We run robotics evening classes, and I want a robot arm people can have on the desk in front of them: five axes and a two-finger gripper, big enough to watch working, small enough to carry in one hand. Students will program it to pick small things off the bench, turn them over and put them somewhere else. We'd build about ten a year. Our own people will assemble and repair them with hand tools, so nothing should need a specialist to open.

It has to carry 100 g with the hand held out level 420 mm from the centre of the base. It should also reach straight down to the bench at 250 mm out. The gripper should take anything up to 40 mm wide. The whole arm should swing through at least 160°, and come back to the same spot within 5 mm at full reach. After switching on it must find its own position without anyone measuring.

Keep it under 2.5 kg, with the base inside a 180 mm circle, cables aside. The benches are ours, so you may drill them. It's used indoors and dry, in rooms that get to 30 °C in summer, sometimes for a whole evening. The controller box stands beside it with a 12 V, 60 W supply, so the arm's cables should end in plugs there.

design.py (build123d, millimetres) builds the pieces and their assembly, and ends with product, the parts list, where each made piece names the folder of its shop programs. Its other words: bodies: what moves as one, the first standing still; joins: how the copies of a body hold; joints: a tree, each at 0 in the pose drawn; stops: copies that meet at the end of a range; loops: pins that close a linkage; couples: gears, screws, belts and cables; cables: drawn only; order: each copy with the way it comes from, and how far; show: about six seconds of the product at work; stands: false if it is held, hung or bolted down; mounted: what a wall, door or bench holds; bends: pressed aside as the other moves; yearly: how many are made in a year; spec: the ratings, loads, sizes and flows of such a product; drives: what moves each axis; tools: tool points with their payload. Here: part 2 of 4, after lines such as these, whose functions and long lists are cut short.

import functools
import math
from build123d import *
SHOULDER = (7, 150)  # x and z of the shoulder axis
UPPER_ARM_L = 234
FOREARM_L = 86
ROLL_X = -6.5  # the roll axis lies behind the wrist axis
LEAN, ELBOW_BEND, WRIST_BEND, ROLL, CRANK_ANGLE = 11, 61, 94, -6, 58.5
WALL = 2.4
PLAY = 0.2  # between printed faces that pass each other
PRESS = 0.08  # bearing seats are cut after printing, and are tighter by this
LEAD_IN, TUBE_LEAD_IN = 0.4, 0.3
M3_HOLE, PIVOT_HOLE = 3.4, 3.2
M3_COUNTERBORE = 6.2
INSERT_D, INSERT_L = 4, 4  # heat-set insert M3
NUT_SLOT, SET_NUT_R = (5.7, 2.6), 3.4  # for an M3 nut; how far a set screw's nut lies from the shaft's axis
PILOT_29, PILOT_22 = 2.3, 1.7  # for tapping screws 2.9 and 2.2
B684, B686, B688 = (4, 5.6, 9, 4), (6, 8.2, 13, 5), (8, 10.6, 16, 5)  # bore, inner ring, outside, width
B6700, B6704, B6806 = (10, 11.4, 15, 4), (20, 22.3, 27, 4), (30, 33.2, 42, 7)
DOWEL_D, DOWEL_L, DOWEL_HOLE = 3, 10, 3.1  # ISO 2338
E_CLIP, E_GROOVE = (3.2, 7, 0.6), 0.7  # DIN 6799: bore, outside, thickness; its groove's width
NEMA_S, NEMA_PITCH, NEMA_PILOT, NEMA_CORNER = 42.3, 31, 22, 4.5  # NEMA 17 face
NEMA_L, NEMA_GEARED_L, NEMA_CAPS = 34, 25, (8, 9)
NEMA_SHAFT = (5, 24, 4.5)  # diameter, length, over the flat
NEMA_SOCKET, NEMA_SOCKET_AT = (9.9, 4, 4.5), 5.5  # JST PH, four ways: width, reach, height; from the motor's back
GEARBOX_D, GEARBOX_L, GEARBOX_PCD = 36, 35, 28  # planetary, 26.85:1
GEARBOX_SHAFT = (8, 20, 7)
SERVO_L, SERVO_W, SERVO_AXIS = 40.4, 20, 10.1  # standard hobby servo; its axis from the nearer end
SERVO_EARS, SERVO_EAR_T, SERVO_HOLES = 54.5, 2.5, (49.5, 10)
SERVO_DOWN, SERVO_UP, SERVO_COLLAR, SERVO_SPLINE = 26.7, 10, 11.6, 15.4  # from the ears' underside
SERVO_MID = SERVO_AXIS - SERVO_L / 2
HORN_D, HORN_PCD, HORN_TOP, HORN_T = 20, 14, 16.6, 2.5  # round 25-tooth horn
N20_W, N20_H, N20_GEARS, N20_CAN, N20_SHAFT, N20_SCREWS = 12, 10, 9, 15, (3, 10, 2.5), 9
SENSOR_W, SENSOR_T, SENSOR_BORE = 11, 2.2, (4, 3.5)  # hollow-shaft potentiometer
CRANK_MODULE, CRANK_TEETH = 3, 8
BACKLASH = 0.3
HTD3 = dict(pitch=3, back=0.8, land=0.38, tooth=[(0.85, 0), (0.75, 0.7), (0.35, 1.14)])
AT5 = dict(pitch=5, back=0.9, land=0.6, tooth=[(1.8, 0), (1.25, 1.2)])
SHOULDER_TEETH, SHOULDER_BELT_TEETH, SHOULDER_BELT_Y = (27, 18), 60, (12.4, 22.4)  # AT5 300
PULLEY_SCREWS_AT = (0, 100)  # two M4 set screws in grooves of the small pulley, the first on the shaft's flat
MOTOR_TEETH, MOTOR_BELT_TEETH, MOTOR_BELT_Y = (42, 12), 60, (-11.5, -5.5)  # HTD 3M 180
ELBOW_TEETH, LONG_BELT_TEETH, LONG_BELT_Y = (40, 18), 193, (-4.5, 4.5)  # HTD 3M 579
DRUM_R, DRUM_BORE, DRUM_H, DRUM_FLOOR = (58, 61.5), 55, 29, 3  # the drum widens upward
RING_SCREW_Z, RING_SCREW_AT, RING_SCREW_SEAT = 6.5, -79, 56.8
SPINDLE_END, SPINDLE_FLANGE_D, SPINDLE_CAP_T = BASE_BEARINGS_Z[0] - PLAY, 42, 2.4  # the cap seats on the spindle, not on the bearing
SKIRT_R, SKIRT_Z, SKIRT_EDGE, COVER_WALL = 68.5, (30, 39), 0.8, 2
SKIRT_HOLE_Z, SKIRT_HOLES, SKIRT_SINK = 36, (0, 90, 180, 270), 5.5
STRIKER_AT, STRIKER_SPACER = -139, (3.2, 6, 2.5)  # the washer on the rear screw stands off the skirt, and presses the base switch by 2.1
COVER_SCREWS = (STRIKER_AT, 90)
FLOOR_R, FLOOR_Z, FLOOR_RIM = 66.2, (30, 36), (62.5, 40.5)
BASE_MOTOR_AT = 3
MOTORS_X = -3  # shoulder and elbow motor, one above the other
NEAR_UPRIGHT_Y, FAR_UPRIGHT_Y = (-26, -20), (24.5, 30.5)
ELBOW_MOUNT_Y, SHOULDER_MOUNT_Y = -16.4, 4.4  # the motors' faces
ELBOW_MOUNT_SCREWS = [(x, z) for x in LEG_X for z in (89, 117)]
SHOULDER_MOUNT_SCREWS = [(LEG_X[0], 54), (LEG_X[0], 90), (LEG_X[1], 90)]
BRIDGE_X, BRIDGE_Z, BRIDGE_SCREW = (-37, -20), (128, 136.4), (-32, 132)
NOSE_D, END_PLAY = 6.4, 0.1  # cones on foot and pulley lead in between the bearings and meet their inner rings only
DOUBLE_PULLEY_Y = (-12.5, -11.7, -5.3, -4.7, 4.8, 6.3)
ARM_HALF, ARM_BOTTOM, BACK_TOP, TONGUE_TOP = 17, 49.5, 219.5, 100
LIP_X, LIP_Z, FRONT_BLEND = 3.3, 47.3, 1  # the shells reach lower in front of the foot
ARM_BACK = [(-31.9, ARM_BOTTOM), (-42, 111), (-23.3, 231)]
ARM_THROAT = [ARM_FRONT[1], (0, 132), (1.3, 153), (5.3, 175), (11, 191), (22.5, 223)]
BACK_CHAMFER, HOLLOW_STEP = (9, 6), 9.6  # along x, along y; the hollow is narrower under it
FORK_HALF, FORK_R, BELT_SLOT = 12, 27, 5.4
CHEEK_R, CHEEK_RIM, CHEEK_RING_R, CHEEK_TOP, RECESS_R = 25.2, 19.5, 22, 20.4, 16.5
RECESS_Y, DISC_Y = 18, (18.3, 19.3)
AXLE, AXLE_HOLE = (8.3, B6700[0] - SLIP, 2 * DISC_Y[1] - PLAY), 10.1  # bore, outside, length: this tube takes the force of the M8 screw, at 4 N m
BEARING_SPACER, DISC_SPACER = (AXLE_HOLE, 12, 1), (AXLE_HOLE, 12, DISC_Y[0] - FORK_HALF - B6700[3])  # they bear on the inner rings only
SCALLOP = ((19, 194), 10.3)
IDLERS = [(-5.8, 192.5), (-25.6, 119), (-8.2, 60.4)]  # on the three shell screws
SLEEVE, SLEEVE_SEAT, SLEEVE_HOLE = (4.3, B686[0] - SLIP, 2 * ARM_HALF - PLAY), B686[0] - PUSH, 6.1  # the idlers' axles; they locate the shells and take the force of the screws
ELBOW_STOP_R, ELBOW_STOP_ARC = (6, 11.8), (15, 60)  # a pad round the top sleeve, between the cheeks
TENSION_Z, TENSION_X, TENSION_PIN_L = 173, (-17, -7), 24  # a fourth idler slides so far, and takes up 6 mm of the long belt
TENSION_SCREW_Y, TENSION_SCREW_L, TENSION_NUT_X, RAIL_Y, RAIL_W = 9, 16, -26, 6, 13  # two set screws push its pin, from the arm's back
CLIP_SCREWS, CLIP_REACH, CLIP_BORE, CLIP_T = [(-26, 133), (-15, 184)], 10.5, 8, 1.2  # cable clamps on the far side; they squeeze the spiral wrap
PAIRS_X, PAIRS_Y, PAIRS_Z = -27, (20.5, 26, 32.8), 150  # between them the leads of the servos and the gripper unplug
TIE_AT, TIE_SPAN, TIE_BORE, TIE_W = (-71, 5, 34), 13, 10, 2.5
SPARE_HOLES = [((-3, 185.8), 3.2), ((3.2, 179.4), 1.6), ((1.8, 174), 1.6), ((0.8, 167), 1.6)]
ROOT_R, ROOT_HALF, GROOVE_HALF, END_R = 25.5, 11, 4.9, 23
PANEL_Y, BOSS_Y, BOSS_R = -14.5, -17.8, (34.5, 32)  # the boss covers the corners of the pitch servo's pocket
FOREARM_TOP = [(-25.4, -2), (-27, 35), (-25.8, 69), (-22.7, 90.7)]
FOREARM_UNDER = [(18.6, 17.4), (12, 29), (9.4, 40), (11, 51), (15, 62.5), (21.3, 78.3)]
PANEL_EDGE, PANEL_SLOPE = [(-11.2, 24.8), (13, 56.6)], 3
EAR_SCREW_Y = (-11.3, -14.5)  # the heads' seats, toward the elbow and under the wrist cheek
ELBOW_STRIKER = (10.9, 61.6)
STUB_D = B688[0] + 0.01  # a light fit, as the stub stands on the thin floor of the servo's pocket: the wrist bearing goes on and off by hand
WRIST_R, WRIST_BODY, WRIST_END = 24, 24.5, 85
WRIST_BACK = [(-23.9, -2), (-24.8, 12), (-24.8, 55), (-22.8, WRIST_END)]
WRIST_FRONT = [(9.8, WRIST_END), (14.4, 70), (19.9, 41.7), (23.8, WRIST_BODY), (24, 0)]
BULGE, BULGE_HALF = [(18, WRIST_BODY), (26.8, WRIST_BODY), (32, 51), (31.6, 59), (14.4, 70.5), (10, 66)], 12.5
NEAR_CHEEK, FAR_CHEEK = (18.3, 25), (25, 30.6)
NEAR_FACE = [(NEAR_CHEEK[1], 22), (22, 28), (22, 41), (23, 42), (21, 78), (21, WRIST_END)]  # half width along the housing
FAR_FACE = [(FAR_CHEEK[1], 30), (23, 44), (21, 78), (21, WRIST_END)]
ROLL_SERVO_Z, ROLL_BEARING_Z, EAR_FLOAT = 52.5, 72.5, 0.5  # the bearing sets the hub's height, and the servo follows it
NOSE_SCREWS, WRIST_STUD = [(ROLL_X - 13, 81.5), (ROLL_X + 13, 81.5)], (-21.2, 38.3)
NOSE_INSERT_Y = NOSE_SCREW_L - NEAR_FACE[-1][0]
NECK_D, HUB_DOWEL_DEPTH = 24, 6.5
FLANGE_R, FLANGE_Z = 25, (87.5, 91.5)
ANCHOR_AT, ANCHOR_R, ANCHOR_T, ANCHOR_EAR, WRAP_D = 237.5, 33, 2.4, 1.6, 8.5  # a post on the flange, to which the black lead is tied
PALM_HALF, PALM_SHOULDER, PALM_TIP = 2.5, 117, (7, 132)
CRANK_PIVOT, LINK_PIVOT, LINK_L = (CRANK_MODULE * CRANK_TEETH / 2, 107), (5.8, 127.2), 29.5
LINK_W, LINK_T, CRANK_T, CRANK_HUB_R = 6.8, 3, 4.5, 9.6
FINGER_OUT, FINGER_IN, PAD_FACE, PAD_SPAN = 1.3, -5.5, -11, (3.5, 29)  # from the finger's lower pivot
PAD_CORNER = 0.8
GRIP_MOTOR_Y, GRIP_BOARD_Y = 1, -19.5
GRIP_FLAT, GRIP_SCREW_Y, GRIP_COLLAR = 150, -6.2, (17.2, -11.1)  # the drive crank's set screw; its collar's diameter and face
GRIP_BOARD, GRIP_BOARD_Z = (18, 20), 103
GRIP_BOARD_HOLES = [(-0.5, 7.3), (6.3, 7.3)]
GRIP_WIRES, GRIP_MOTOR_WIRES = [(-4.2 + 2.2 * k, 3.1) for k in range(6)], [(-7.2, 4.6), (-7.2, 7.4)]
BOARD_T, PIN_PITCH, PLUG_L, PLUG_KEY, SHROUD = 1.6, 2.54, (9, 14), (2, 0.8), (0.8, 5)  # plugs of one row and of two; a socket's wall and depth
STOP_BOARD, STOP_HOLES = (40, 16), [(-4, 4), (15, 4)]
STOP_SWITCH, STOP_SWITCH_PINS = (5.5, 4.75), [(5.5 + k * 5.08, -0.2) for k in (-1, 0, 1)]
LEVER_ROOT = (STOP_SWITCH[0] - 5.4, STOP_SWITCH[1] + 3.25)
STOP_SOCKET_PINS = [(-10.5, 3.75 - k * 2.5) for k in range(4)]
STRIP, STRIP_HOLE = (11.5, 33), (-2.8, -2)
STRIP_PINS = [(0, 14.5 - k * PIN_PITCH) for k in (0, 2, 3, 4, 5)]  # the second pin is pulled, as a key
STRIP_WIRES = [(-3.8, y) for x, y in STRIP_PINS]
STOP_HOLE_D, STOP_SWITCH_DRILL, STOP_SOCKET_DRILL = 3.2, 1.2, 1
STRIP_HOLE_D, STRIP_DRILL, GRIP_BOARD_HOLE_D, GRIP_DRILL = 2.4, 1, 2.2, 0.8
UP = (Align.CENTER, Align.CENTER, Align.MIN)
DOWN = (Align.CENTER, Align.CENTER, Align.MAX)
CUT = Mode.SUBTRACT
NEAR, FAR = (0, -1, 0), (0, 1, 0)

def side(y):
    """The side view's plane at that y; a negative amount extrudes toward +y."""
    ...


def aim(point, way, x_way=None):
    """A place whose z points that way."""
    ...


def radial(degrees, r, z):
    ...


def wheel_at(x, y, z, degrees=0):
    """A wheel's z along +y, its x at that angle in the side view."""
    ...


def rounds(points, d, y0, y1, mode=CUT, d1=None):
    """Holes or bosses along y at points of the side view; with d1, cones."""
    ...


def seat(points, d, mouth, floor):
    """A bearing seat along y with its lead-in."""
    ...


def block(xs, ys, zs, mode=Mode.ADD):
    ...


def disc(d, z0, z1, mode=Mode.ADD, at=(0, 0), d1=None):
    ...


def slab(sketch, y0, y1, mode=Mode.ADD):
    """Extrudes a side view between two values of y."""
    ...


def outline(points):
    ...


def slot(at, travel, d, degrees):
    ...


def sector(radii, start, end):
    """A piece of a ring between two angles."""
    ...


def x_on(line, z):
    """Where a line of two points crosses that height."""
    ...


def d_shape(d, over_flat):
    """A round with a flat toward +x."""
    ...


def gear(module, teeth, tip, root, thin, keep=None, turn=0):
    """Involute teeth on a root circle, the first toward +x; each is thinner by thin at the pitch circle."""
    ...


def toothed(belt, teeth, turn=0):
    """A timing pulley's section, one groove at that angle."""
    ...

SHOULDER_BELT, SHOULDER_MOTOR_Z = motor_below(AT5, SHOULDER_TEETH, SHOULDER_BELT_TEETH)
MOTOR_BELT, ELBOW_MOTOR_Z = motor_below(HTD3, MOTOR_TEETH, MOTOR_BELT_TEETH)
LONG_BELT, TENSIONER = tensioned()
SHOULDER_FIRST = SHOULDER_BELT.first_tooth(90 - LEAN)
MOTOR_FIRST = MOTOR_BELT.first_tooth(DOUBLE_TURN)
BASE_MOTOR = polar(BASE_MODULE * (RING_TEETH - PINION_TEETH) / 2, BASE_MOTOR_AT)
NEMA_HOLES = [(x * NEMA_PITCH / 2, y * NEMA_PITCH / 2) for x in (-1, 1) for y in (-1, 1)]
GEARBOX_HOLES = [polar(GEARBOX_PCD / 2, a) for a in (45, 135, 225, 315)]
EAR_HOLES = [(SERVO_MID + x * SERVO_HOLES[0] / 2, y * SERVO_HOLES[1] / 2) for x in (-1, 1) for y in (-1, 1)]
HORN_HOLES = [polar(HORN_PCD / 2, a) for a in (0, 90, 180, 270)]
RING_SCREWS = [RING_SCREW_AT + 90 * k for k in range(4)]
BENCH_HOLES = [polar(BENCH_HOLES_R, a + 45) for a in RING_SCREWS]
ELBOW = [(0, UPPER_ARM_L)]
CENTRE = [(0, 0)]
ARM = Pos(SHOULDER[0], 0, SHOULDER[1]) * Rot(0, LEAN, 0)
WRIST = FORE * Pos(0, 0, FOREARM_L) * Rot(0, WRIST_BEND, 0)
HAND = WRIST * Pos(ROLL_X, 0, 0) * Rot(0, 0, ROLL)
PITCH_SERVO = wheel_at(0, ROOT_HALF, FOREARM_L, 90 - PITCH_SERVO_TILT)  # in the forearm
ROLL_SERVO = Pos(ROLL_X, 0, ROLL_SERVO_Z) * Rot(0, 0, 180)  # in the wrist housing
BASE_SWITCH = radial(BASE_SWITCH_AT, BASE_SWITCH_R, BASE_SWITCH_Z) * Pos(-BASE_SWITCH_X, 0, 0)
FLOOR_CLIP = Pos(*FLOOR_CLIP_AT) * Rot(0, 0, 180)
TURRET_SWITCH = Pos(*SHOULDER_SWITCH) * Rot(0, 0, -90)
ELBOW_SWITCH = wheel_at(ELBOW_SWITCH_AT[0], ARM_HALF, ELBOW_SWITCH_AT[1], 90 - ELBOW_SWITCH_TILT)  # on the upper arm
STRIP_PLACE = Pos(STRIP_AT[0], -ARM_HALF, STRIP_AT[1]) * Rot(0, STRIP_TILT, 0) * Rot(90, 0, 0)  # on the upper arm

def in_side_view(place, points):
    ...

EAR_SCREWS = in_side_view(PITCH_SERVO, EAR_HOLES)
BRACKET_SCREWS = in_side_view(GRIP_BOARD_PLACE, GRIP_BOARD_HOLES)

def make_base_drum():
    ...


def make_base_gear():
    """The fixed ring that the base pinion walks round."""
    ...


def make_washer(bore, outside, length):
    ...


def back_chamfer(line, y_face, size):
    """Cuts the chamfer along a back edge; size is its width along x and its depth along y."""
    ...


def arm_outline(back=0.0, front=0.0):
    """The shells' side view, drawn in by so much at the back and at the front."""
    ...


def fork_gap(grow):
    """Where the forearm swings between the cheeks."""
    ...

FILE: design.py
def arm_shell(way):
    """The half on that side of y = 0."""
    face, inner = way * ARM_HALF, way * (ARM_HALF - WALL)
    hollow, under_chamfer = arm_outline(WALL, WALL) - fork_gap(WALL), arm_outline(BACK_CHAMFER[0] + 0.5, WALL)
    upward_of = lambda z: outline([(-50, z), (50, z), (50, UPPER_ARM_L), (-50, UPPER_ARM_L)])
    head, over_rail = upward_of(TENSION_Z - RAIL_W / 2), upward_of(TENSION_Z + RAIL_W / 2)
    with BuildPart() as shell:
        slab(arm_outline(), 0, face)
        rim = shell.edges().filter_by_position(Axis.Y, face - PLAY, face + PLAY).filter_by_position(Axis.Z, ARM_BOTTOM + 1, ARM_THROAT[-1][1])
        fillet(rim.sort_by(Axis.X)[-2:], FRONT_BLEND)
        back_chamfer([(x_on(ARM_BACK[:2], 40), 40), *ARM_BACK[1:]], face, BACK_CHAMFER)
        rounds(ELBOW, 2 * CHEEK_R, way * FORK_HALF, way * (CHEEK_RIM - 1), Mode.ADD)
        rounds(ELBOW, 2 * CHEEK_R, way * (CHEEK_RIM - 1), way * CHEEK_RIM, Mode.ADD, d1=2 * CHEEK_R - 2)
        rounds(ELBOW, 2 * CHEEK_RING_R, way * CHEEK_RIM, way * CHEEK_TOP, Mode.ADD)
        slab(fork_gap(0), 0, way * FORK_HALF, CUT)
        # the hollow steps in under the chamfer, leaves a rail for the tensioner and is shallower above it
        slab(hollow, 0, way * RAIL_Y, CUT)
        slab(hollow - (head - over_rail), 0, way * HOLLOW_STEP, CUT)
        slab(under_chamfer - head, 0, inner, CUT)
        slab(outline([(x_on(ARM_BACK[1:], z) + WALL, z) for z in (181, 225)] + [(12, 225), (12, 181)]), 0, way * BELT_SLOT, CUT)
        slab(slot((sum(TENSION_X) / 2, TENSION_Z), TENSION_X[1] - TENSION_X[0], B686[0] + PLAY, 0), 0, way * (TENSION_PIN_L / 2 + END_PLAY), CUT)
        with Locations(aim((TENSION_X[0], way * TENSION_SCREW_Y, TENSION_Z), (-1, 0, 0))):
            Cylinder(PIVOT_HOLE / 2, 25, align=UP, mode=CUT)
        block((TENSION_NUT_X, TENSION_NUT_X + NUT_SLOT[1]), (0, way * (TENSION_SCREW_Y + 3.3)), (TENSION_Z - NUT_SLOT[0] / 2, TENSION_Z + NUT_SLOT[0] / 2), CUT)
        # the bosses bear on the idlers' inner rings only; the far shell holds the upper two sleeves
        rounds(IDLERS[:2], 13, inner, way * (B686[3] + 1), Mode.ADD)
        rounds(IDLERS[:2], B686[1] + 0.6, inner, way * B686[3], Mode.ADD)
        slab(Pos(*IDLERS[0]) * sector(ELBOW_STOP_R, *ELBOW_STOP_ARC), way * (B686[3] + 1), way * FORK_HALF)  # the folded forearm lands here
        seat(IDLERS[:2], SLEEVE_SEAT if way > 0 else SLEEVE_HOLE, way * B686[3], face)
        seat(IDLERS[2:], SLEEVE_HOLE, inner, face)
        seat(ELBOW, B6700[2] - PRESS, way * FORK_HALF, way * (FORK_HALF + B6700[3]))
        rounds(ELBOW, B6700[2] - 1.8, 0, way * CHEEK_TOP)
        rounds(ELBOW, 2 * RECESS_R, way * RECESS_Y, way * CHEEK_TOP)
    return shell.part


def make_near_arm_shell():
    screw = in_side_view(STRIP_PLACE, [STRIP_HOLE])
    with BuildPart() as shell:
        add(arm_shell(-1))
        rounds([SCALLOP[0]], 2 * SCALLOP[1], -FORK_HALF + 1, -ARM_HALF)
        for at, d in SPARE_HOLES:
            rounds([at], d, -ARM_HALF, -ARM_HALF + (4 if d > 2 else 1.6))
        rounds(screw, 6, -ARM_HALF + WALL, -10, Mode.ADD)
        rounds(screw, PILOT_22, -ARM_HALF, -10)
        with Locations(STRIP_PLACE * Pos(-1.9, 8.2)):  # room for the header's solder joints
            Box(6.6, 15.4, 1.2, align=DOWN, mode=CUT)
    return shell.part


def make_far_arm_shell():
    screw = in_side_view(ELBOW_SWITCH, STOP_HOLES[:1])
    with BuildPart() as shell:
        add(arm_shell(1))
        rounds([(screw[0][0] - 0.8, screw[0][1])], 7, ARM_HALF - WALL, 7.8, Mode.ADD)
        rounds(CLIP_SCREWS, 7, ARM_HALF - WALL, 7.8, Mode.ADD)
        rounds([*screw, *CLIP_SCREWS], PILOT_29, ARM_HALF, 9.4)
        with Locations(ELBOW_SWITCH * Pos(STOP_SWITCH_PINS[1])):  # room for the switch board's solder joints
            Box(13, 3, 1.2, align=DOWN, mode=CUT)
        with Locations(ELBOW_SWITCH * Pos(STOP_SOCKET_PINS[0][0], 0)):
            Box(3, 10.5, 1.2, align=DOWN, mode=CUT)
    return shell.part


def make_elbow_disc():
    """A dished cap over each elbow bearing; it turns with the screw."""
    edge, thick = RECESS_R - 0.3, DISC_Y[1] - DISC_Y[0]
    with BuildPart() as cap:
        with BuildSketch(Plane.XZ):
            Polygon((AXLE_HOLE / 2, 0), (edge, 0), (edge, CHEEK_TOP - DISC_Y[0] - 0.4), (edge - 1, CHEEK_TOP - DISC_Y[0] - 0.4), (8.5, thick), (AXLE_HOLE / 2, thick), align=None)
        revolve(axis=Axis.Z)
    return cap.part


def tube(bore, outside, length):
    """With a lead-in at each end."""
    with BuildPart() as cut:
        disc(outside, 0, length)
        chamfer(cut.edges().filter_by(GeomType.CIRCLE), TUBE_LEAD_IN)
        disc(bore, 0, length, CUT)
    return cut.part


def make_idler_sleeve():
    return tube(*SLEEVE)


def make_elbow_axle():
    return tube(*AXLE)


def make_bearing_spacer():
    return make_washer(*BEARING_SPACER)


def make_disc_spacer():
    return make_washer(*DISC_SPACER)


# ================================================================ forearm
def forearm_outline():
    with BuildSketch() as face:
        with BuildLine():
            ThreePointArc(FOREARM_TOP[0], (0, -ROOT_R), FOREARM_UNDER[0])
            Spline(*FOREARM_UNDER)
            ThreePointArc(FOREARM_UNDER[-1], (0, FOREARM_L + END_R), FOREARM_TOP[-1])
            Spline(*FOREARM_TOP[::-1])
        make_face()
    return face.sketch


def servo_window(depth):
    """The cut-out for a standard servo, with a notch for its lead."""
    with Locations(PITCH_SERVO * Pos(SERVO_MID, 0)):
        Box(SERVO_L + 0.4, SERVO_W + 0.4, depth, align=DOWN, mode=CUT)
    with Locations(PITCH_SERVO * Pos(SERVO_AXIS + 2, 0)):
        Box(6, 4, SERVO_DOWN - 2, align=DOWN, mode=CUT)


def make_near_forearm():
    wrist = [(0, FOREARM_L)]
    with BuildSketch() as panel:
        add(forearm_outline())
        Polygon((-40, 11.5), (-15, 11.5), *PANEL_EDGE, (40, 92), (40, 120), (-40, 120), align=None, mode=Mode.INTERSECT)
        Circle(FORK_R, mode=CUT)
    (x0, z0), (x1, z1) = PANEL_EDGE
    slope = Plane(origin=(x0, 0, z0), x_dir=(z0 - z1, 0, x1 - x0), z_dir=(x0 - x1, 0, z0 - z1))  # across the panel's edge; its y is the forearm's
    with BuildPart() as half:
        rounds(wrist, 2 * BOSS_R[0], PANEL_Y, BOSS_Y, Mode.ADD, d1=2 * BOSS_R[1])
        slab(panel.sketch, PANEL_Y, BOSS_Y, Mode.INTERSECT)
        slab(panel.sketch, -ROOT_HALF, PANEL_Y)
        extrude(slope * outline([(-1, -ROOT_HALF), (0, -ROOT_HALF), (2 * PANEL_SLOPE, 2 * PANEL_Y + ROOT_HALF), (-1, 2 * PANEL_Y + ROOT_HALF)]), amount=50, both=True, mode=CUT)
        slab(forearm_outline(), -GROOVE_HALF, -ROOT_HALF)
        # the stub that the wrist bearing turns on
        rounds(wrist, B688[1] - 0.2, BOSS_Y, B688[3] - NEAR_CHEEK[1], Mode.ADD)
        rounds(wrist, STUB_D, BOSS_Y, LEAD_IN - NEAR_CHEEK[1], Mode.ADD)
        rounds(wrist, STUB_D, LEAD_IN - NEAR_CHEEK[1], -NEAR_CHEEK[1], Mode.ADD, d1=B688[0] - 2 * LEAD_IN)
        servo_window(SERVO_DOWN + PLAY)
        seat(CENTRE, AXLE_HOLE, -GROOVE_HALF, -ROOT_HALF)
        rounds(EAR_SCREWS, M3_HOLE, 0, BOSS_Y)
        for pair, y in zip((EAR_SCREWS[:2], EAR_SCREWS[2:]), EAR_SCREW_Y):
            rounds(pair, M3_COUNTERBORE, y, BOSS_Y)
    return half.part


def make_far_forearm():
    """Carries the elbow's HTD 3M teeth and the ears of the pitch servo."""
    with BuildSketch() as spine:
        add(forearm_outline())
        Polygon((-40, 27), (-3, 27), (3, 36), (5, 56), (-40, 66), align=None, mode=Mode.INTERSECT)
        with Locations(*EAR_SCREWS[2:]):
            Circle(3.6)
    with BuildPart() as half:
        slab(forearm_outline(), GROOVE_HALF, ROOT_HALF)
        slab(toothed(HTD3, ELBOW_TEETH[0]), -GROOVE_HALF, GROOVE_HALF)
        slab(spine.sketch, -GROOVE_HALF, GROOVE_HALF)
        slab(outline([(-23, 31), (-5, 31), (-1, 38), (-1, 44), (-23, 48)]), -GROOVE_HALF, ROOT_HALF - WALL, CUT)
        servo_window(SERVO_DOWN)
        seat(CENTRE, AXLE_HOLE, ROOT_HALF, -GROOVE_HALF)
        rounds(EAR_SCREWS, M3_HOLE, -ROOT_HALF, ROOT_HALF)
        rounds([ELBOW_STRIKER], INSERT_D, GROOVE_HALF, ROOT_HALF)
    return half.part


# ================================================================ wrist
def wrist_shell(way, cheek, face):
    """The half on that side of y = 0; the two clamp the roll bearing and keep the roll servo from turning."""
    with BuildSketch() as view:
        with BuildLine():
            ThreePointArc(WRIST_FRONT[-1], (0, -WRIST_R), WRIST_BACK[0])
            Polyline(*WRIST_BACK, *WRIST_FRONT)
        make_face()
        fillet(view.vertices().group_by(Axis.Y)[-1], 2)
    plan = [(0, WRIST_BODY), (cheek[0], WRIST_BODY), (cheek[0], -WRIST_R - 1), (cheek[1], -WRIST_R - 1), *face, (0, WRIST_END)]
    with BuildPart() as shell:
        slab(view.sketch, 0, way * cheek[1])
        extrude(Plane.YZ * outline([(way * y, z) for y, z in plan]), amount=40, both=True, mode=Mode.INTERSECT)
        slab(outline(BULGE), 0, way * BULGE_HALF)
        with Locations(ROLL_SERVO * Pos(SERVO_MID, 0)):  # standard servo
            Box(SERVO_L + 0.4, SERVO_W + 0.1, SERVO_DOWN + 2, align=DOWN, mode=CUT)
            Box(SERVO_L + 0.4, SERVO_W + 0.1, SERVO_UP + EAR_FLOAT + PLAY, align=UP, mode=CUT)
        with Locations(ROLL_SERVO * Pos(SERVO_MID, 0, SERVO_EAR_T / 2)):
            Box(SERVO_EARS + 0.3, SERVO_W + 0.1, SERVO_EAR_T + 2 * EAR_FLOAT, mode=CUT)
        axis, top = (ROLL_X, 0), ROLL_BEARING_Z + B6704[3]
        block((ROLL_X - 12, ROLL_X + 15), (-12, 12), (ROLL_SERVO_Z + SERVO_UP, ROLL_BEARING_Z - 2), CUT)
        disc(B6704[2] - 2.5, ROLL_BEARING_Z - 2, top + 1.2, CUT, at=axis)
        disc(B6704[2] - 2.5, top + 1.2, top + 3.2, CUT, at=axis, d1=B6704[0] + 0.6)
        disc(B6704[2], ROLL_BEARING_Z - END_PLAY, top + END_PLAY, CUT, at=axis)
        disc(B6704[0] + 0.6, ROLL_BEARING_Z, WRIST_END, CUT, at=axis)
        for z0, z1 in ((WRIST_BODY + 5, ROLL_SERVO_Z - 4), (ROLL_SERVO_Z + 5, ROLL_BEARING_Z - 4)):  # hollows
            block((-16, 11), (0, way * 18.5), (z0, z1), CUT)
        block((-WRIST_R - 2, ROLL_X), (-2.5, 2.5), (WRIST_BODY + 3, WRIST_BODY + 7.5), CUT)  # the servo's lead
    return shell.part


def make_near_wrist_shell():
    with BuildPart() as shell:
        add(wrist_shell(-1, NEAR_CHEEK, NEAR_FACE))
        seat(CENTRE, B688[2] - PRESS, -NEAR_CHEEK[1], B688[3] - NEAR_CHEEK[1])
        rounds(CENTRE, 13.5, 0, -NEAR_CHEEK[1])
        rounds([*NOSE_SCREWS, WRIST_STUD], M3_HOLE, 0, -NEAR_CHEEK[1])
    return shell.part


def make_far_wrist_shell():
    with BuildPart() as shell:
        add(wrist_shell(1, FAR_CHEEK, FAR_FACE))
        seat(CENTRE, HORN_D + 0.2, FAR_CHEEK[0], ROOT_HALF + HORN_TOP)  # round servo horn
        rounds(CENTRE, 7, *FAR_CHEEK)
        rounds(HORN_HOLES, M3_HOLE, *FAR_CHEEK)
        rounds([WRIST_STUD], INSERT_D, 0, INSERT_L + 2)
        rounds(NOSE_SCREWS, M3_HOLE, 0, FAR_CHEEK[1])
        rounds(NOSE_SCREWS, INSERT_D, NOSE_INSERT_Y - INSERT_L - 1, FAR_CHEEK[1])
    return shell.part


def make_roll_hub():
    """The neck between the roll servo's horn and the palm; its bore centres it on the head of the horn's screw."""
    low, collar = ROLL_SERVO_Z + HORN_TOP, ROLL_BEARING_Z + B6704[3]
    with BuildPart() as hub:
        disc(B6704[0] + PRESS, low, WRIST_END + 0.5)
        chamfer(hub.edges().filter_by(GeomType.CIRCLE).sort_by(Axis.Z)[0], LEAD_IN)
        disc(B6704[1], collar, collar + 1)  # the bearing stops on this collar
        disc(B6704[1], collar + 1, collar + 2.2, d1=B6704[0])
        disc(NECK_D, WRIST_END + 0.5, FLANGE_Z[0])
        disc(5.8, low, FLANGE_Z[0], CUT)
        for hole in HORN_HOLES[1::2]:
            disc(PIVOT_HOLE, low, FLANGE_Z[0], CUT, at=hole)
        for hole in HORN_HOLES[::2]:
            disc(DOWEL_HOLE, FLANGE_Z[0] - HUB_DOWEL_DEPTH, FLANGE_Z[0], CUT, at=hole)
    return hub.part


# ================================================================ gripper
MOTOR_PIVOT, IDLE_PIVOT = (-CRANK_PIVOT[0], CRANK_PIVOT[1]), CRANK_PIVOT
LINK_PIVOTS = [(-LINK_PIVOT[0], LINK_PIVOT[1]), LINK_PIVOT]
N20_HOLES = [(MOTOR_PIVOT[0] + k * N20_SCREWS / 2, MOTOR_PIVOT[1]) for k in (-1, 1)]
LINK_Y = (PALM_HALF + PLAY, PALM_HALF + PLAY + LINK_T)
CRANK_Y = (-PALM_HALF - PLAY, -PALM_HALF - PLAY - CRANK_T)
GRIP_SCREW = Rot(0, -GRIP_FLAT, 0) * aim((0, GRIP_SCREW_Y, 0), (1, 0, 0), FAR)  # in the drive crank
ANCHOR = Rot(0, 0, ANCHOR_AT) * Pos(ANCHOR_R, 0, 0)  # on the palm


def make_palm():
    x, z = MOTOR_PIVOT
    with BuildSketch() as plate:
        half = [(FLANGE_R - 0.3, FLANGE_Z[1]), (FLANGE_R - 0.3, PALM_SHOULDER), PALM_TIP]
        Polygon(*half, *[(-a, b) for a, b in half[::-1]], align=None)
        fillet(plate.vertices().filter_by_position(Axis.Y, PALM_SHOULDER - 1, PALM_TIP[1] + 1), 4)
    r = (WRAP_D + PLAY) / 2
    with BuildSketch() as post:  # its round back fills the cable tie's loop
        with Locations((-ANCHOR_T, 0)):
            Circle(r)
        with Locations((-2 * r, 0)):
            Rectangle(2 * r, 6, mode=Mode.INTERSECT)
    with BuildPart() as palm:
        extrude(ANCHOR * Pos(0, 0, FLANGE_Z[0]) * post.sketch, amount=FLANGE_Z[1] - FLANGE_Z[0])
        with Locations(ANCHOR * Pos(-r, 0, FLANGE_Z[0])):
            Box(6, 8, ANCHOR_EAR, align=(Align.MAX, Align.CENTER, Align.MIN))
        disc(2 * FLANGE_R, *FLANGE_Z)
        slab(plate.sketch, -PALM_HALF, PALM_HALF)
        block((x - 8.3, x + 8.3), (0, 12), (FLANGE_Z[1], z + 7.2))  # sleeve for the N20 gearmotor
        block((x - N20_W / 2 - 0.1, x + N20_W / 2 + 0.1), (GRIP_MOTOR_Y, 12), (z - N20_H / 2 - 0.1, z + N20_H / 2 + 0.1), CUT)
        rounds([MOTOR_PIVOT], 4.2, -PALM_HALF, PALM_HALF)
        rounds(N20_HOLES, 1.8, -PALM_HALF, PALM_HALF)
        rounds(N20_HOLES, 3.4, -PALM_HALF, -PALM_HALF + 1.7)
        rounds([IDLE_PIVOT, *LINK_PIVOTS], PIVOT_HOLE, -PALM_HALF, PALM_HALF)
        rounds(BRACKET_SCREWS, 3, -PALM_HALF, 5)
        for hole in HORN_HOLES[1::2]:
            disc(PIVOT_HOLE, *FLANGE_Z, CUT, at=hole)
        for hole in HORN_HOLES[::2]:  # two dowels locate it on the hub
            disc(DOWEL_HOLE, FLANGE_Z[0], FLANGE_Z[0] + DOWEL_L - HUB_DOWEL_DEPTH + PLAY, CUT, at=hole)
    return palm.part


def crank_outline(turn, keep):
    """An arm along +z from a hub with coarse teeth."""
    pitch = CRANK_MODULE * CRANK_TEETH / 2
    with BuildSketch() as face:
        add(gear(CRANK_MODULE, CRANK_TEETH, pitch + 2.4, pitch - 3.2, BACKLASH / 2, keep, turn))
        with Locations((0, LINK_L / 2)):
            SlotCenterToCenter(LINK_L, LINK_W, rotation=90)
        with Locations((0, LINK_L)):
            Circle(PIVOT_HOLE / 2, mode=CUT)
    return face.sketch


def make_idle_crank():
    with BuildPart() as crank:
        slab(crank_outline(90, (1, 2, 3, 4)), *CRANK_Y)
        rounds(CENTRE, PIVOT_HOLE, *CRANK_Y)
    return crank.part


def make_drive_crank():
    """A set screw clamps it on the gearmotor's flat; it turns the potentiometer with a flat of its own."""
    hub = GRIP_BOARD_Y + SENSOR_T + PLAY
    with BuildPart() as crank:
        slab(crank_outline(90 + 180 / CRANK_TEETH, (-1, -2, -3, -4)), *CRANK_Y)
        rounds(CENTRE, GRIP_COLLAR[0], CRANK_Y[1], GRIP_COLLAR[1], Mode.ADD)
        rounds(CENTRE, 8, CRANK_Y[1], hub, Mode.ADD)
        slab(d_shape(SENSOR_BORE[0] - 0.1, SENSOR_BORE[1] - 0.1), hub, GRIP_BOARD_Y + PLAY)
        slab(Rot(0, 0, GRIP_FLAT) * d_shape(N20_SHAFT[0] + 0.1, N20_SHAFT[2] + 0.1), 0, GRIP_MOTOR_Y - N20_SHAFT[1] - 0.6, CUT)
        with Locations(GRIP_SCREW):
            Cylinder(PIVOT_HOLE / 2, CRANK_HUB_R, align=UP, mode=CUT)
        with Locations(GRIP_SCREW * Pos(-3.3, 0, SET_NUT_R - PLAY)):  # the nut goes in from the palm's side
            Box(10, *NUT_SLOT, align=(Align.MIN, Align.CENTER, Align.MIN), mode=CUT)
    return crank.part


def make_gripper_link():
    with BuildPart() as link:
        with BuildSketch(side(LINK_T)):
            with Locations((0, LINK_L / 2)):
                SlotCenterToCenter(LINK_L, LINK_W, rotation=90)
            with Locations((0, 0), (0, LINK_L)):
                Circle(PIVOT_HOLE / 2, mode=CUT)
        extrude(amount=LINK_T)
    return link.part


FINGER_PIVOTS = [(0, 0), (CRANK_PIVOT[0] - LINK_PIVOT[0], CRANK_PIVOT[1] - LINK_PIVOT[1])]


def make_finger():
    """Drawn about its lower pivot, the face for the pad toward -x; turned over, it is the other finger."""
    upper = FINGER_PIVOTS[1]
    with BuildSketch() as bar:
        with Locations((upper[0] / 2, upper[1] / 2)):
            SlotCenterToCenter(math.hypot(*upper), LINK_W, rotation=math.degrees(math.atan2(upper[1], upper[0])))
        Polygon((-2.5, -4), (FINGER_OUT, 0), (FINGER_OUT, PAD_SPAN[1]), (FINGER_IN, PAD_SPAN[1]), (FINGER_IN, 1), align=None)
        with Locations(*FINGER_PIVOTS):
            Circle(PIVOT_HOLE / 2, mode=CUT)
    with BuildPart() as finger:
        slab(bar.sketch, -PALM_HALF, PALM_HALF)
    return finger.part


def make_finger_pad():
    """Soft rubber, glued to the finger; its z is the finger's -y."""
    with BuildPart() as pad:
        with BuildSketch():
            with Locations(((FINGER_IN + PAD_FACE) / 2, sum(PAD_SPAN) / 2)):
                RectangleRounded(FINGER_IN - PAD_FACE, PAD_SPAN[1] - PAD_SPAN[0], PAD_CORNER)
        extrude(amount=2 * PALM_HALF)
    return pad.part


def make_sensor_bracket():
    """Holds the gripper board over the drive crank."""
    x, z = MOTOR_PIVOT
    xs, top = (x - GRIP_BOARD[0] / 2, x + GRIP_BOARD[0] / 2), FLANGE_Z[1] + PLAY
    with BuildPart() as bracket:
        block((xs[0], x + 2.7), (GRIP_BOARD_Y, -PALM_HALF), (top, z - CRANK_HUB_R + 0.6))
        block(xs, (GRIP_BOARD_Y, GRIP_BOARD_Y + 7), (top, GRIP_BOARD_Z + GRIP_BOARD[1] / 2 + 3))
        block((x - 6.6, x + 6.6), (GRIP_BOARD_Y, GRIP_BOARD_Y + 7), (z - 8, z + 7), CUT)
        rounds(BRACKET_SCREWS, 2.3, GRIP_BOARD_Y, -PALM_HALF)
        # room for the solder joints
        block((xs[0], xs[1]), (GRIP_BOARD_Y, GRIP_BOARD_Y + 1.6), (z - 8.6, z - 5), CUT)
        block((x + 5, xs[1]), (GRIP_BOARD_Y, GRIP_BOARD_Y + 1.6), (top, z - 5), CUT)
    return bracket.part

# ================================================================ boards
def bare_board(size, holes):
    with BuildPart() as board:
        with BuildSketch():
            Rectangle(*size)
            for points, d in holes:
                with Locations(*points):
                    Circle(d / 2, mode=CUT)
        extrude(amount=BOARD_T)
    return board.part


def make_switch_board():
    return bare_board(STOP_BOARD, [(STOP_HOLES, STOP_HOLE_D), (STOP_SWITCH_PINS, STOP_SWITCH_DRILL), (STOP_SOCKET_PINS, STOP_SOCKET_DRILL)])


def make_header_strip():
    return bare_board(STRIP, [([STRIP_HOLE], STRIP_HOLE_D), (STRIP_PINS + STRIP_WIRES, STRIP_DRILL)])


def make_gripper_board():
    return bare_board(GRIP_BOARD, [(GRIP_BOARD_HOLES, GRIP_BOARD_HOLE_D), (GRIP_WIRES + GRIP_MOTOR_WIRES, GRIP_DRILL)])


# ================================================================ bought parts
def make_switch_case():
    with BuildPart() as case:
        with Locations((*STOP_SWITCH, BOARD_T)):
            Box(12.8, 6.5, 5.8, align=UP)
        for x, y in STOP_SWITCH_PINS:  # terminals, bent down into the board
            block((x - 0.45, x + 0.45), (y - 0.25, y + 2), (BOARD_T + 2.7, BOARD_T + 3.2))
            block((x - 0.45, x + 0.45), (y - 0.25, y + 0.25), (-0.9, BOARD_T + 3))
        with Locations((*LEVER_ROOT, BOARD_T + 2.9)):
            Box(0.3, 6, 3.2, mode=CUT)
        for k in (-1, 1):
            disc(2, BOARD_T, BOARD_T + 5.8, CUT, at=(STOP_SWITCH[0] + k * 3.25, STOP_SWITCH[1] - 1.5))
    return case.part


def make_switch_lever():
    with BuildPart() as lever:
        with Locations(Pos(LEVER_ROOT[0], LEVER_ROOT[1] - 3, BOARD_T + 2.9)):
            Box(0.3, 3.8, 3.2, align=(Align.CENTER, Align.MIN, Align.CENTER))
        with Locations(Pos(LEVER_ROOT[0], LEVER_ROOT[1] + 0.7, BOARD_T + 2.9) * Rot(0, 0, 13)):
            Box(12.3, 0.3, 3.2, align=(Align.MIN, Align.CENTER, Align.CENTER))
            with Locations((13.3, 0)):  # the curled end
                Cylinder(1.15, 3.2)
                Cylinder(0.85, 3.2, mode=CUT)
    return lever.part


def make_switch_socket():
    """JST XH, four ways, side entry."""
    x = STOP_SOCKET_PINS[0][0]
    with BuildPart() as socket:
        block((x - 9.2, x - 2.2), (-6.2, 6.2), (BOARD_T, BOARD_T + 6.1))
        block((x - 9.2, x - 3.5), (-5.4, 5.4), (BOARD_T + 0.9, BOARD_T + 5.3), CUT)
        for x, y in STOP_SOCKET_PINS:
            block((x - 2.5, x + 0.3), (y - 0.3, y + 0.3), (BOARD_T + 3, BOARD_T + 3.6))
            block((x - 0.3, x + 0.3), (y - 0.3, y + 0.3), (-0.9, BOARD_T + 3.3))
    return socket.part


def make_switch_plug():
    x = STOP_SOCKET_PINS[0][0]
    with BuildPart() as plug:
        block((x - 10.5, x - 3.5), (-5.42, 5.42), (BOARD_T + 0.88, BOARD_T + 5.32))
        block((x - 11.7, x - 10), (-6.1, 6.1), (BOARD_T + 0.6, BOARD_T + 6))
    return plug.part


def make_strip_header():
    with BuildPart() as bar:
        block((1.5, 4), (STRIP_PINS[-1][1] - PIN_PITCH / 2, STRIP_PINS[0][1] + PIN_PITCH / 2), (BOARD_T, BOARD_T + PIN_PITCH))
        for x, y in STRIP_PINS:
            block((0, 5), (y - 0.3, y + 0.3), (BOARD_T + 0.97, BOARD_T + 1.57), CUT)
    return bar.part


def make_strip_pins():
    with BuildPart() as pins:
        for x, y in STRIP_PINS:
            block((x, x + 10), (y - 0.32, y + 0.32), (BOARD_T + 0.95, BOARD_T + 1.59))
            block((x - 0.32, x + 0.32), (y - 0.32, y + 0.32), (-0.9, BOARD_T + 1.59))
    return pins.part


@functools.cache
def make_cable_plug(ways, rows, keyed=True):
    """A crimp housing of 2.54 mm pitch; the wires enter at z = 0, and the rib that keys and latches it lies at -y."""
    length = PLUG_L[rows - 1]
    with BuildPart() as plug:
        Box(ways * PIN_PITCH, rows * PIN_PITCH, length, align=UP)
        if keyed:
            block((-PLUG_KEY[0] / 2, PLUG_KEY[0] / 2), (0, -rows * PIN_PITCH / 2 - PLUG_KEY[1]), (2, length))
        with Locations((0, 0, length)):
            with GridLocations(PIN_PITCH, PIN_PITCH, ways, rows):
                Box(1, 1, 6, align=DOWN, mode=CUT)
    return plug.part


@functools.cache
def make_cable_socket(ways, rows):
    """The shrouded mate of that plug; the wires enter at z = 0."""
    (wall, deep), wide, thick = SHROUD, ways * PIN_PITCH, rows * PIN_PITCH
    with BuildPart() as socket:
        Box(wide + 2 * wall, thick + 2 * wall, 2 * deep, align=UP)
        with Locations((0, 0, deep)):
            Box(wide - 0.04, thick - 0.04, deep, align=UP, mode=CUT)
        block((-PLUG_KEY[0] / 2 - END_PLAY, PLUG_KEY[0] / 2 + END_PLAY), (0, -thick), (deep, 2 * deep), CUT)
    return socket.part


def make_motor_plug():
    """JST PH, four ways; the socket's mouth lies on y = 0."""
    wide, reach, high = NEMA_SOCKET
    with BuildPart() as plug:
        Box(wide - 0.96, reach, high - 0.96, align=(Align.CENTER, Align.MIN, Align.CENTER))
        Box(wide, 2, high, align=(Align.CENTER, Align.MAX, Align.CENTER))
    return plug.part


def make_e_clip():
    """It opens toward +x."""
    bore, outside, thick = E_CLIP
    with BuildPart() as clip:
        with BuildSketch():
            Circle(outside / 2)
            Circle(bore / 2, mode=CUT)
            Polygon((0, -1.3), (outside / 2, -1.5), (outside / 2, 1.5), (0, 1.3), align=None, mode=CUT)
        extrude(amount=thick)
    return clip.part


def make_cable_clip():
    """The screw's hole lies on the z axis, the loop along y."""
    r = CLIP_BORE / 2 + CLIP_T
    with BuildPart() as clip:
        with BuildSketch(side(4)):
            with Locations((-CLIP_REACH, 0)):
                Rectangle(CLIP_REACH + 4, CLIP_T, align=Align.MIN)
            with Locations((-CLIP_REACH, r)):
                Circle(r)
                Circle(CLIP_BORE / 2, mode=CUT)
        extrude(amount=8)
        disc(PIVOT_HOLE, 0, CLIP_T, CUT)
    return clip.part


def make_cable_tie(span, bore, head_at):
    """Drawn tight round two things that lie side by side along x; its head lies at that angle round the first."""
    with BuildPart() as tie:
        with BuildSketch():
            SlotCenterToCenter(span, bore + 2)
            SlotCenterToCenter(span, bore, mode=CUT)
        extrude(amount=TIE_W / 2, both=True)
        with Locations(Pos(-span / 2, 0) * Rot(0, 0, head_at) * Pos(bore / 2 + 2.1, 0)):
            Box(4, 4.5, 4.5)
    return tie.part


def make_sensor_body():
    with BuildPart() as body:
        Box(SENSOR_W, SENSOR_W, SENSOR_T, align=UP)
        chamfer(body.edges().filter_by(Axis.Z), 1.5)
        disc(6.1, 0, SENSOR_T, CUT)
    return body.part


def make_sensor_rotor():
    with BuildPart() as rotor:
        disc(6, 0.1, SENSOR_T)
        extrude(d_shape(*SENSOR_BORE), amount=SENSOR_T, mode=CUT)
    return rotor.part


def nema_block(top, tall):
    with BuildSketch(Plane.XY.offset(top)) as face:
        Rectangle(NEMA_S, NEMA_S)
        chamfer(face.vertices(), NEMA_CORNER)
    extrude(face.sketch, amount=-tall)


def stepper_socket(geared):
    """The middle of the socket's mouth."""
    return Pos(0, -NEMA_S / 2 - NEMA_SOCKET[1], NEMA_SOCKET_AT - (GEARBOX_L + NEMA_GEARED_L if geared else NEMA_L))


@functools.cache
def make_stepper_caps(geared):
    """The mounting face lies on z = 0, the socket at -y."""
    top, length = (-GEARBOX_L, NEMA_GEARED_L) if geared else (0, NEMA_L)
    with BuildPart() as caps:
        nema_block(top, NEMA_CAPS[0])
        nema_block(top - length + NEMA_CAPS[1], NEMA_CAPS[1])
        if geared:
            disc(GEARBOX_D, top, 0)
        disc(NEMA_PILOT, 0, 2)
        disc((GEARBOX_SHAFT if geared else NEMA_SHAFT)[0] + 0.1, -7, 2, CUT)
        for hole in GEARBOX_HOLES if geared else NEMA_HOLES:
            disc(3, -4.5, 0, CUT, at=hole)
        with Locations(stepper_socket(geared)):
            Box(*NEMA_SOCKET, align=(Align.CENTER, Align.MIN, Align.CENTER))
            Box(NEMA_SOCKET[0] - 1, NEMA_SOCKET[1], NEMA_SOCKET[2] - 1, align=(Align.CENTER, Align.MIN, Align.CENTER), mode=CUT)
    return caps.part


@functools.cache
def make_stepper_stator(geared):
    top, length = (-GEARBOX_L, NEMA_GEARED_L) if geared else (0, NEMA_L)
    with BuildPart() as stator:
        nema_block(top - NEMA_CAPS[0], length - sum(NEMA_CAPS))
    return stator.part


@functools.cache
def make_motor_shaft(d, length, over_flat, flat=15):
    with BuildPart() as shaft:
        disc(d, -6.8, length - flat)
        extrude(Plane.XY.offset(length - flat) * d_shape(d, over_flat), amount=flat)
    return shaft.part


def make_elbow_motor_pulley():
    """The belt's middle lies on z = 0, the hub above it."""
    with BuildPart() as pulley:
        extrude(toothed(HTD3, MOTOR_TEETH[1]), amount=3.5, both=True)
        disc(15, -4.5, -3.5)
        disc(15, 3.5, 4.5)
        disc(13, 4.5, 10.5)
        disc(NEMA_SHAFT[0], -4.5, 10.5, CUT)
        with Locations(radial(0, 0, 7.5)):
            Cylinder(1.5, 13, align=UP, mode=CUT)
    return pulley.part


def make_shoulder_motor_pulley():
    """The belt's middle lies on z = 0; it has no hub, and is clamped before the belt goes on."""
    with BuildPart() as pulley:
        extrude(toothed(AT5, SHOULDER_TEETH[1]), amount=5.5, both=True)
        disc(32, -6.5, -5.5)
        disc(32, 5.5, 6.5)
        disc(GEARBOX_SHAFT[0], -6.5, 6.5, CUT)
        with Locations(*[radial(a, 0, 0) for a in PULLEY_SCREWS_AT]):
            Cylinder(2, 16, align=UP, mode=CUT)
    return pulley.part


def make_belt(belt, path, teeth, first, ys):
    step = path.length / teeth
    shape = [(-u, h) for u, h in belt["tooth"]] + belt["tooth"][::-1]
    with BuildSketch() as band:
        with BuildLine():
            for k, (start, wrap, *_) in enumerate(path.legs):
                ThreePointArc(*[path.point(start + wrap * f, belt["back"]) for f in (0, 0.5, 1)])
                Line(path.point(start + wrap, belt["back"]), path.point(path.legs[(k + 1) % len(path.legs)][0], belt["back"]))
        make_face()
        Polygon(*[path.point(first + k * step + u, -belt["land"] - h) for k in range(teeth) for u, h in shape], align=None, mode=CUT)
    with BuildPart() as loop:
        slab(band.sketch, *ys)
    return loop.part


def make_servo_case():
    """The ears' underside lies on z = 0, the output on the z axis; the lead leaves at +x."""
    with BuildPart() as case:
        with BuildSketch(Plane.XY.offset(-SERVO_DOWN)):
            with Locations((SERVO_MID, 0)):
                RectangleRounded(SERVO_L, SERVO_W, 1)
        extrude(amount=SERVO_DOWN + SERVO_UP)
        with BuildSketch():
            with Locations((SERVO_MID, 0)):
                RectangleRounded(SERVO_EARS, SERVO_W, 1.6)
            with Locations(*EAR_HOLES):
                Circle(2.2, mode=CUT)
        extrude(amount=SERVO_EAR_T)
        disc(13, SERVO_UP, SERVO_COLLAR)
        disc(10, SERVO_UP, SERVO_COLLAR, at=(-8, 0))
        disc(6.3, SERVO_COLLAR - 2, SERVO_COLLAR, CUT)
        block((SERVO_AXIS - 1.5, SERVO_AXIS), (-2.2, 2.2), (3 - SERVO_DOWN, 5 - SERVO_DOWN), CUT)
    return case.part


def spline_section():
    with BuildSketch() as section:
        Circle(2.95)
        with PolarLocations(2.95, 25):
            Rectangle(0.59, 0.31, mode=CUT)
    return section.sketch


def make_servo_output():
    with BuildPart() as output:
        disc(5.9, SERVO_COLLAR - 2, SERVO_COLLAR + 0.4)
        extrude(Plane.XY.offset(SERVO_COLLAR) * spline_section(), amount=SERVO_SPLINE - SERVO_COLLAR)
        disc(3, SERVO_SPLINE - 4.8, SERVO_SPLINE, CUT)
    return output.part


def make_servo_horn():
    low = SERVO_COLLAR + 0.5
    with BuildPart() as horn:
        disc(9, low, HORN_TOP)
        disc(HORN_D, HORN_TOP - HORN_T, HORN_TOP)
        extrude(Plane.XY.offset(low) * spline_section(), amount=SERVO_SPLINE - low, mode=CUT)
        disc(3.2, low, HORN_TOP, CUT)
        for hole in HORN_HOLES:
            disc(3, low, HORN_TOP, CUT, at=hole)
    return horn.part


def make_grip_motor():
    """N20 with its open gearbox, whose front lies on z = 0."""
    end = -N20_GEARS - N20_CAN
    with BuildPart() as motor:
        Box(N20_W, N20_H, 1.5, align=DOWN)
        with Locations((0, 0, 1 - N20_GEARS)):
            Box(N20_W, N20_H, 1, align=DOWN)
        disc(5.8, 0.8 - N20_GEARS, 4 - N20_GEARS, at=(-1.8, -1.8))
        with BuildSketch(Plane.XY.offset(end)):
            Circle(N20_W / 2)
            Rectangle(N20_W, N20_H, mode=Mode.INTERSECT)
        extrude(amount=N20_CAN)
        disc(4, 0, 0.8)
        disc(5, end - 1, end)
        for k in (-1, 1):
            disc(2, 0.5 - N20_GEARS, -0.5, at=(k * (N20_W / 2 - 1.1), k * (1.1 - N20_H / 2)))
            disc(1.6, -2, 0, CUT, at=(k * N20_SCREWS / 2, 0))
            block((k * 4 - 0.2, k * 4 + 0.2), (-0.9, 0.9), (end - 3, end))  # terminals
        disc(N20_SHAFT[0] + 0.06, -2, 2, CUT)
    return motor.part


def make_grip_motor_shaft():
    """With the gearbox's last wheel; the flat lies toward +y."""
    d, length, over_flat = N20_SHAFT
    with BuildPart() as shaft:
        disc(d, -4.5, length)
        block((-d, d), (over_flat - d / 2, d), (1, length), CUT)
        with BuildSketch(Plane.XY.offset(-4.5)):
            Circle(3.3)
            with PolarLocations(3.5, 22):
                Rectangle(0.9, 0.5)
        extrude(amount=2.8)
    return shaft.part


@functools.cache
def make_inner_ring(bore, ring, outside, width):
    with BuildPart() as inner:
        disc(ring, 0, width)
        disc(bore, 0, width, CUT)
    return inner.part


@functools.cache
def make_outer_ring(bore, ring, outside, width):
    """With its two shields, which lie a little below the faces."""
    with BuildPart() as outer:
        disc(outside, 0, width)
        disc(ring + 0.1, 0, width, CUT)
        for z in (0, width - 0.3):
            disc(outside - (ring - bore) * 0.8, z, z + 0.3, CUT)
    return outer.part


def hexagon(flats, z0, z1, mode=Mode.ADD):
    with BuildSketch(Plane.XY.offset(z0)) as face:
        RegularPolygon(flats / 2, 6, major_radius=False)
    extrude(face.sketch, amount=z1 - z0, mode=mode)


@functools.cache
def make_cap_screw(d, length):
    head, key = {1.6: (3, 1.5), 2: (3.8, 1.5), 3: (5.5, 2.5), 8: (13, 6)}[d]
    with BuildPart() as screw:
        disc(head, 0, d)
        chamfer(screw.edges().filter_by(GeomType.CIRCLE).sort_by(Axis.Z)[-1], d / 11)
        disc(d, -length, 0)
        hexagon(key, 0.45 * d, d, CUT)
    return screw.part


@functools.cache
def make_sunk_screw(length):
    with BuildPart() as screw:
        disc(3, -length, -1.86)
        disc(3, -1.86, 0, d1=6.72)
        hexagon(2, -1.3, 0, CUT)
    return screw.part


@functools.cache
def make_button_screw(length):
    with BuildPart() as screw:
        with BuildSketch(Plane.XZ):
            with BuildLine():
                Polyline((1.3, 1.65), (0, 1.65), (0, -length), (1.5, -length), (1.5, 0), (2.85, 0), (2.85, 0.3))
                RadiusArc((2.85, 0.3), (1.3, 1.65), -3.2)
            make_face()
        revolve(axis=Axis.Z)
        hexagon(2, 0.6, 1.65, CUT)
    return screw.part


@functools.cache
def make_pan_screw(d, length):
    """Cross recessed; the two small sizes are tapping screws with a point."""
    head, high = {2.2: (4.2, 1.8), 2.9: (5.5, 2.4), 4: (8, 3.1)}[d]
    point = 0.8 * d if d < 3 else 0
    with BuildPart() as screw:
        disc(head, 0, high)
        fillet(screw.edges().filter_by(GeomType.CIRCLE).sort_by(Axis.Z)[-1], 0.55 * high)
        disc(d, point - length, 0)
        if point:
            disc(0.2 * d, -length, point - length, d1=d)
        with Locations(Pos(0, 0, high) * Rot(0, 0, 45), Pos(0, 0, high) * Rot(0, 0, -45)):
            Box(0.55 * head, 0.13 * head, 0.6 * high, align=DOWN, mode=CUT)
    return screw.part


@functools.cache
def make_set_screw(length, d=3):
    with BuildPart() as screw:
        disc(d, -length, 0)
        hexagon(d / 2, -2, 0, CUT)
    return screw.part


@functools.cache
def make_nut(d, lock=False):
    flats, high, top = {3: (5.5, 2.4, 4), 4: (7, 3.2, 5), 8: (13, 6.8, 9.2)}[d]
    with BuildPart() as nut:
        hexagon(flats, 0, high)
        if lock:
            disc(0.94 * flats, high, top, d1=0.8 * flats)
        disc(d, 0, high + top, CUT)
    return nut.part


@functools.cache
def make_insert(d, length=INSERT_L):
    with BuildPart() as insert:
        disc(d + 1, -length, 0)
        disc(d, -length, 0, CUT)
    return insert.part


@functools.cache
def make_pin(d, z0, z1):
    with BuildPart() as pin:
        disc(d, z0, z1)
    return pin.part


# ================================================================ places in the assembly
def facing(points, y, way, frame=Location()):
    """Places at points of a link's side view, their z toward NEAR or FAR."""
    return [frame * aim((x, y, z), way, (1, 0, 0)) for x, z in points]


def upward(points, z, way=1, frame=Location()):
    return [frame * aim((x, y, z), (0, 0, way), (1, 0, 0)) for x, y in points]


BASE_STEPPER = Pos(*BASE_MOTOR, FLOOR_Z[1]) * Rot(180, 0, 0)
PINION = Pos(*BASE_MOTOR, 0) * Rot(0, 0, BASE_MOTOR_AT)
GEARED_STEPPER = wheel_at(MOTORS_X, SHOULDER_MOUNT_Y, SHOULDER_MOTOR_Z, 90)
ELBOW_STEPPER = wheel_at(MOTORS_X, ELBOW_MOUNT_Y, ELBOW_MOTOR_Z, 90)
ELBOW_TURN = MOTOR_BELT.groove(1, MOTOR_FIRST, MOTOR_BELT_TEETH)
GEARED_TURN = SHOULDER_BELT.groove(1, SHOULDER_FIRST, SHOULDER_BELT_TEETH) + 180  # the set screws face up and forward
ELBOW_DRIVER = wheel_at(MOTORS_X, sum(MOTOR_BELT_Y) / 2, ELBOW_MOTOR_Z, ELBOW_TURN)
SHOULDER_DRIVER = wheel_at(MOTORS_X, sum(SHOULDER_BELT_Y) / 2, SHOULDER_MOTOR_Z, GEARED_TURN)
PITCH_HORN = WRIST * wheel_at(0, ROOT_HALF, 0)
ROLL_HORN = HAND * Pos(0, 0, ROLL_SERVO_Z)
SWITCHES = [BASE_SWITCH, TURRET_SWITCH, ARM * ELBOW_SWITCH]
SWING = [Rot(0, -CRANK_ANGLE, 0), Rot(0, CRANK_ANGLE, 0)]  # the motor's side, the idle side
CRANKS = [HAND * Pos(x, 0, z) * swing for (x, z), swing in zip((MOTOR_PIVOT, IDLE_PIVOT), SWING)]
LINKS = [HAND * Pos(x, 0, z) * swing for (x, z), swing in zip(LINK_PIVOTS, SWING)]
FINGERS = [LINKS[0] * Pos(0, 0, LINK_L) * SWING[1] * Rot(0, 0, 180), LINKS[1] * Pos(0, 0, LINK_L) * SWING[0]]
LINK_ENDS = [(0, 0), (0, LINK_L)]
SPINDLE_CAP = Pos(0, 0, SPINDLE_END) * Rot(180, 0, 0)
STEPPER_SOCKETS = [BASE_STEPPER * stepper_socket(False), GEARED_STEPPER * stepper_socket(True), ELBOW_STEPPER * stepper_socket(False)]
STRIKER, COVER_SCREW = radial(STRIKER_AT, SKIRT_R + STRIKER_SPACER[2], SKIRT_HOLE_Z), radial(COVER_SCREWS[1], SKIRT_R, SKIRT_HOLE_Z)
BEARINGS_6700 = [*facing(ELBOW, -FORK_HALF, NEAR, ARM), *facing(ELBOW, FORK_HALF, FAR, ARM)]
BEARING_688 = facing(CENTRE, -NEAR_CHEEK[1], FAR, WRIST)[0]
BEARINGS_684 = [facing([SHOULDER], y, way)[0] for y, way in ((NEAR_UPRIGHT_Y[1], NEAR), (FAR_UPRIGHT_Y[0], FAR), (DOUBLE_PULLEY_Y[0], FAR), (DOUBLE_PULLEY_Y[-1], NEAR))]
BEARINGS_686 = [place for idler in (*IDLERS, TENSIONER) for way in (NEAR, FAR) for place in facing([idler], 0, way, ARM)]
TENSION_SCREWS = [ARM * aim((0, y, TENSION_Z), (-1, 0, 0), FAR) for y in (-TENSION_SCREW_Y, TENSION_SCREW_Y)]
MOUNT_SCREWS = [*facing([*ELBOW_MOUNT_SCREWS, BRIDGE_SCREW], NEAR_UPRIGHT_Y[0], NEAR), *facing([*SHOULDER_MOUNT_SCREWS, BRIDGE_SCREW], FAR_UPRIGHT_Y[1], FAR)]
PIVOT_SCREWS = [*[place for link in LINKS for place in facing(LINK_ENDS, -LINK_Y[1], NEAR, link)], *[facing(LINK_ENDS[1:], CRANK_Y[1], NEAR, crank)[0] for crank in CRANKS], *facing([IDLE_PIVOT], CRANK_Y[1], NEAR, HAND)]
PIVOT_NUTS = [*[place for link in LINKS for place in facing(LINK_ENDS, LINK_Y[1], FAR, link)], *[facing(LINK_ENDS[1:], LINK_Y[0], FAR, crank)[0] for crank in CRANKS], *facing([IDLE_PIVOT], LINK_Y[0], FAR, HAND)]
CLIPS = [*facing(CLIP_SCREWS, ARM_HALF, FAR, ARM), FLOOR_CLIP]
PAIRS, PAIR_WAYS = [ARM * Pos(PAIRS_X, y, PAIRS_Z) * Rot(0, 0, 180) for y in PAIRS_Y], [(3, 1), (3, 1), (3, 2)]  # pitch servo, roll servo, gripper
PAIR_PLUGS = [place * Pos(0, 0, SHROUD[1] + PLUG_L[rows - 1]) * Rot(0, 180, 0) for place, (ways, rows) in zip(PAIRS, PAIR_WAYS)]
TEST_SOCKET = ARM * Pos(-87, 0, 26) * Rot(0, -LEAN, 0) * Rot(0, 0, 35) * Rot(180, 8, 0)
# On the bench: base, shoulder and elbow motor, shoulder switch, arm, base switch. The turret's four pass its cable hole one by one.
BENCH_X, BENCH_Y, BENCH_WAYS = -295, (-66, -53, -40, -28, 0, -140), [(4, 1), (4, 1), (4, 1), (3, 1), (10, 2), (2, 2)]
BENCH_PLUGS = [aim((BENCH_X, y, rows * PIN_PITCH / 2), (-1, 0, 0), (0, 1, 0)) for y, (ways, rows) in zip(BENCH_Y, BENCH_WAYS)]

if __name__ == "__main__":
    switch_board, switch_case, switch_lever, switch_socket, switch_plug = make_switch_board(), make_switch_case(), make_switch_lever(), make_switch_socket(), make_switch_plug()
    servo_case, servo_output, servo_horn, cable_clip = make_servo_case(), make_servo_output(), make_servo_horn(), make_cable_clip()
    idler_sleeve, elbow_disc, gripper_link, finger, finger_pad = make_idler_sleeve(), make_elbow_disc(), make_gripper_link(), make_finger(), make_finger_pad()
    assembly = Compound(children=[
        # base
        Location() * make_base_drum(),  # Base drum-1
        Location() * make_base_gear(),  # Base gear-1
        *[radial(a, DRUM_BORE - 0.2, RING_SCREW_Z) * make_insert(3) for a in RING_SCREWS],  # Insert M3
        *[radial(a, RING_SCREW_SEAT, RING_SCREW_Z) * make_button_screw(6) for a in RING_SCREWS],  # Gear screw
        *[place * make_insert(5, 8) for place in upward(BENCH_HOLES, 0.2, -1)],  # Bench insert
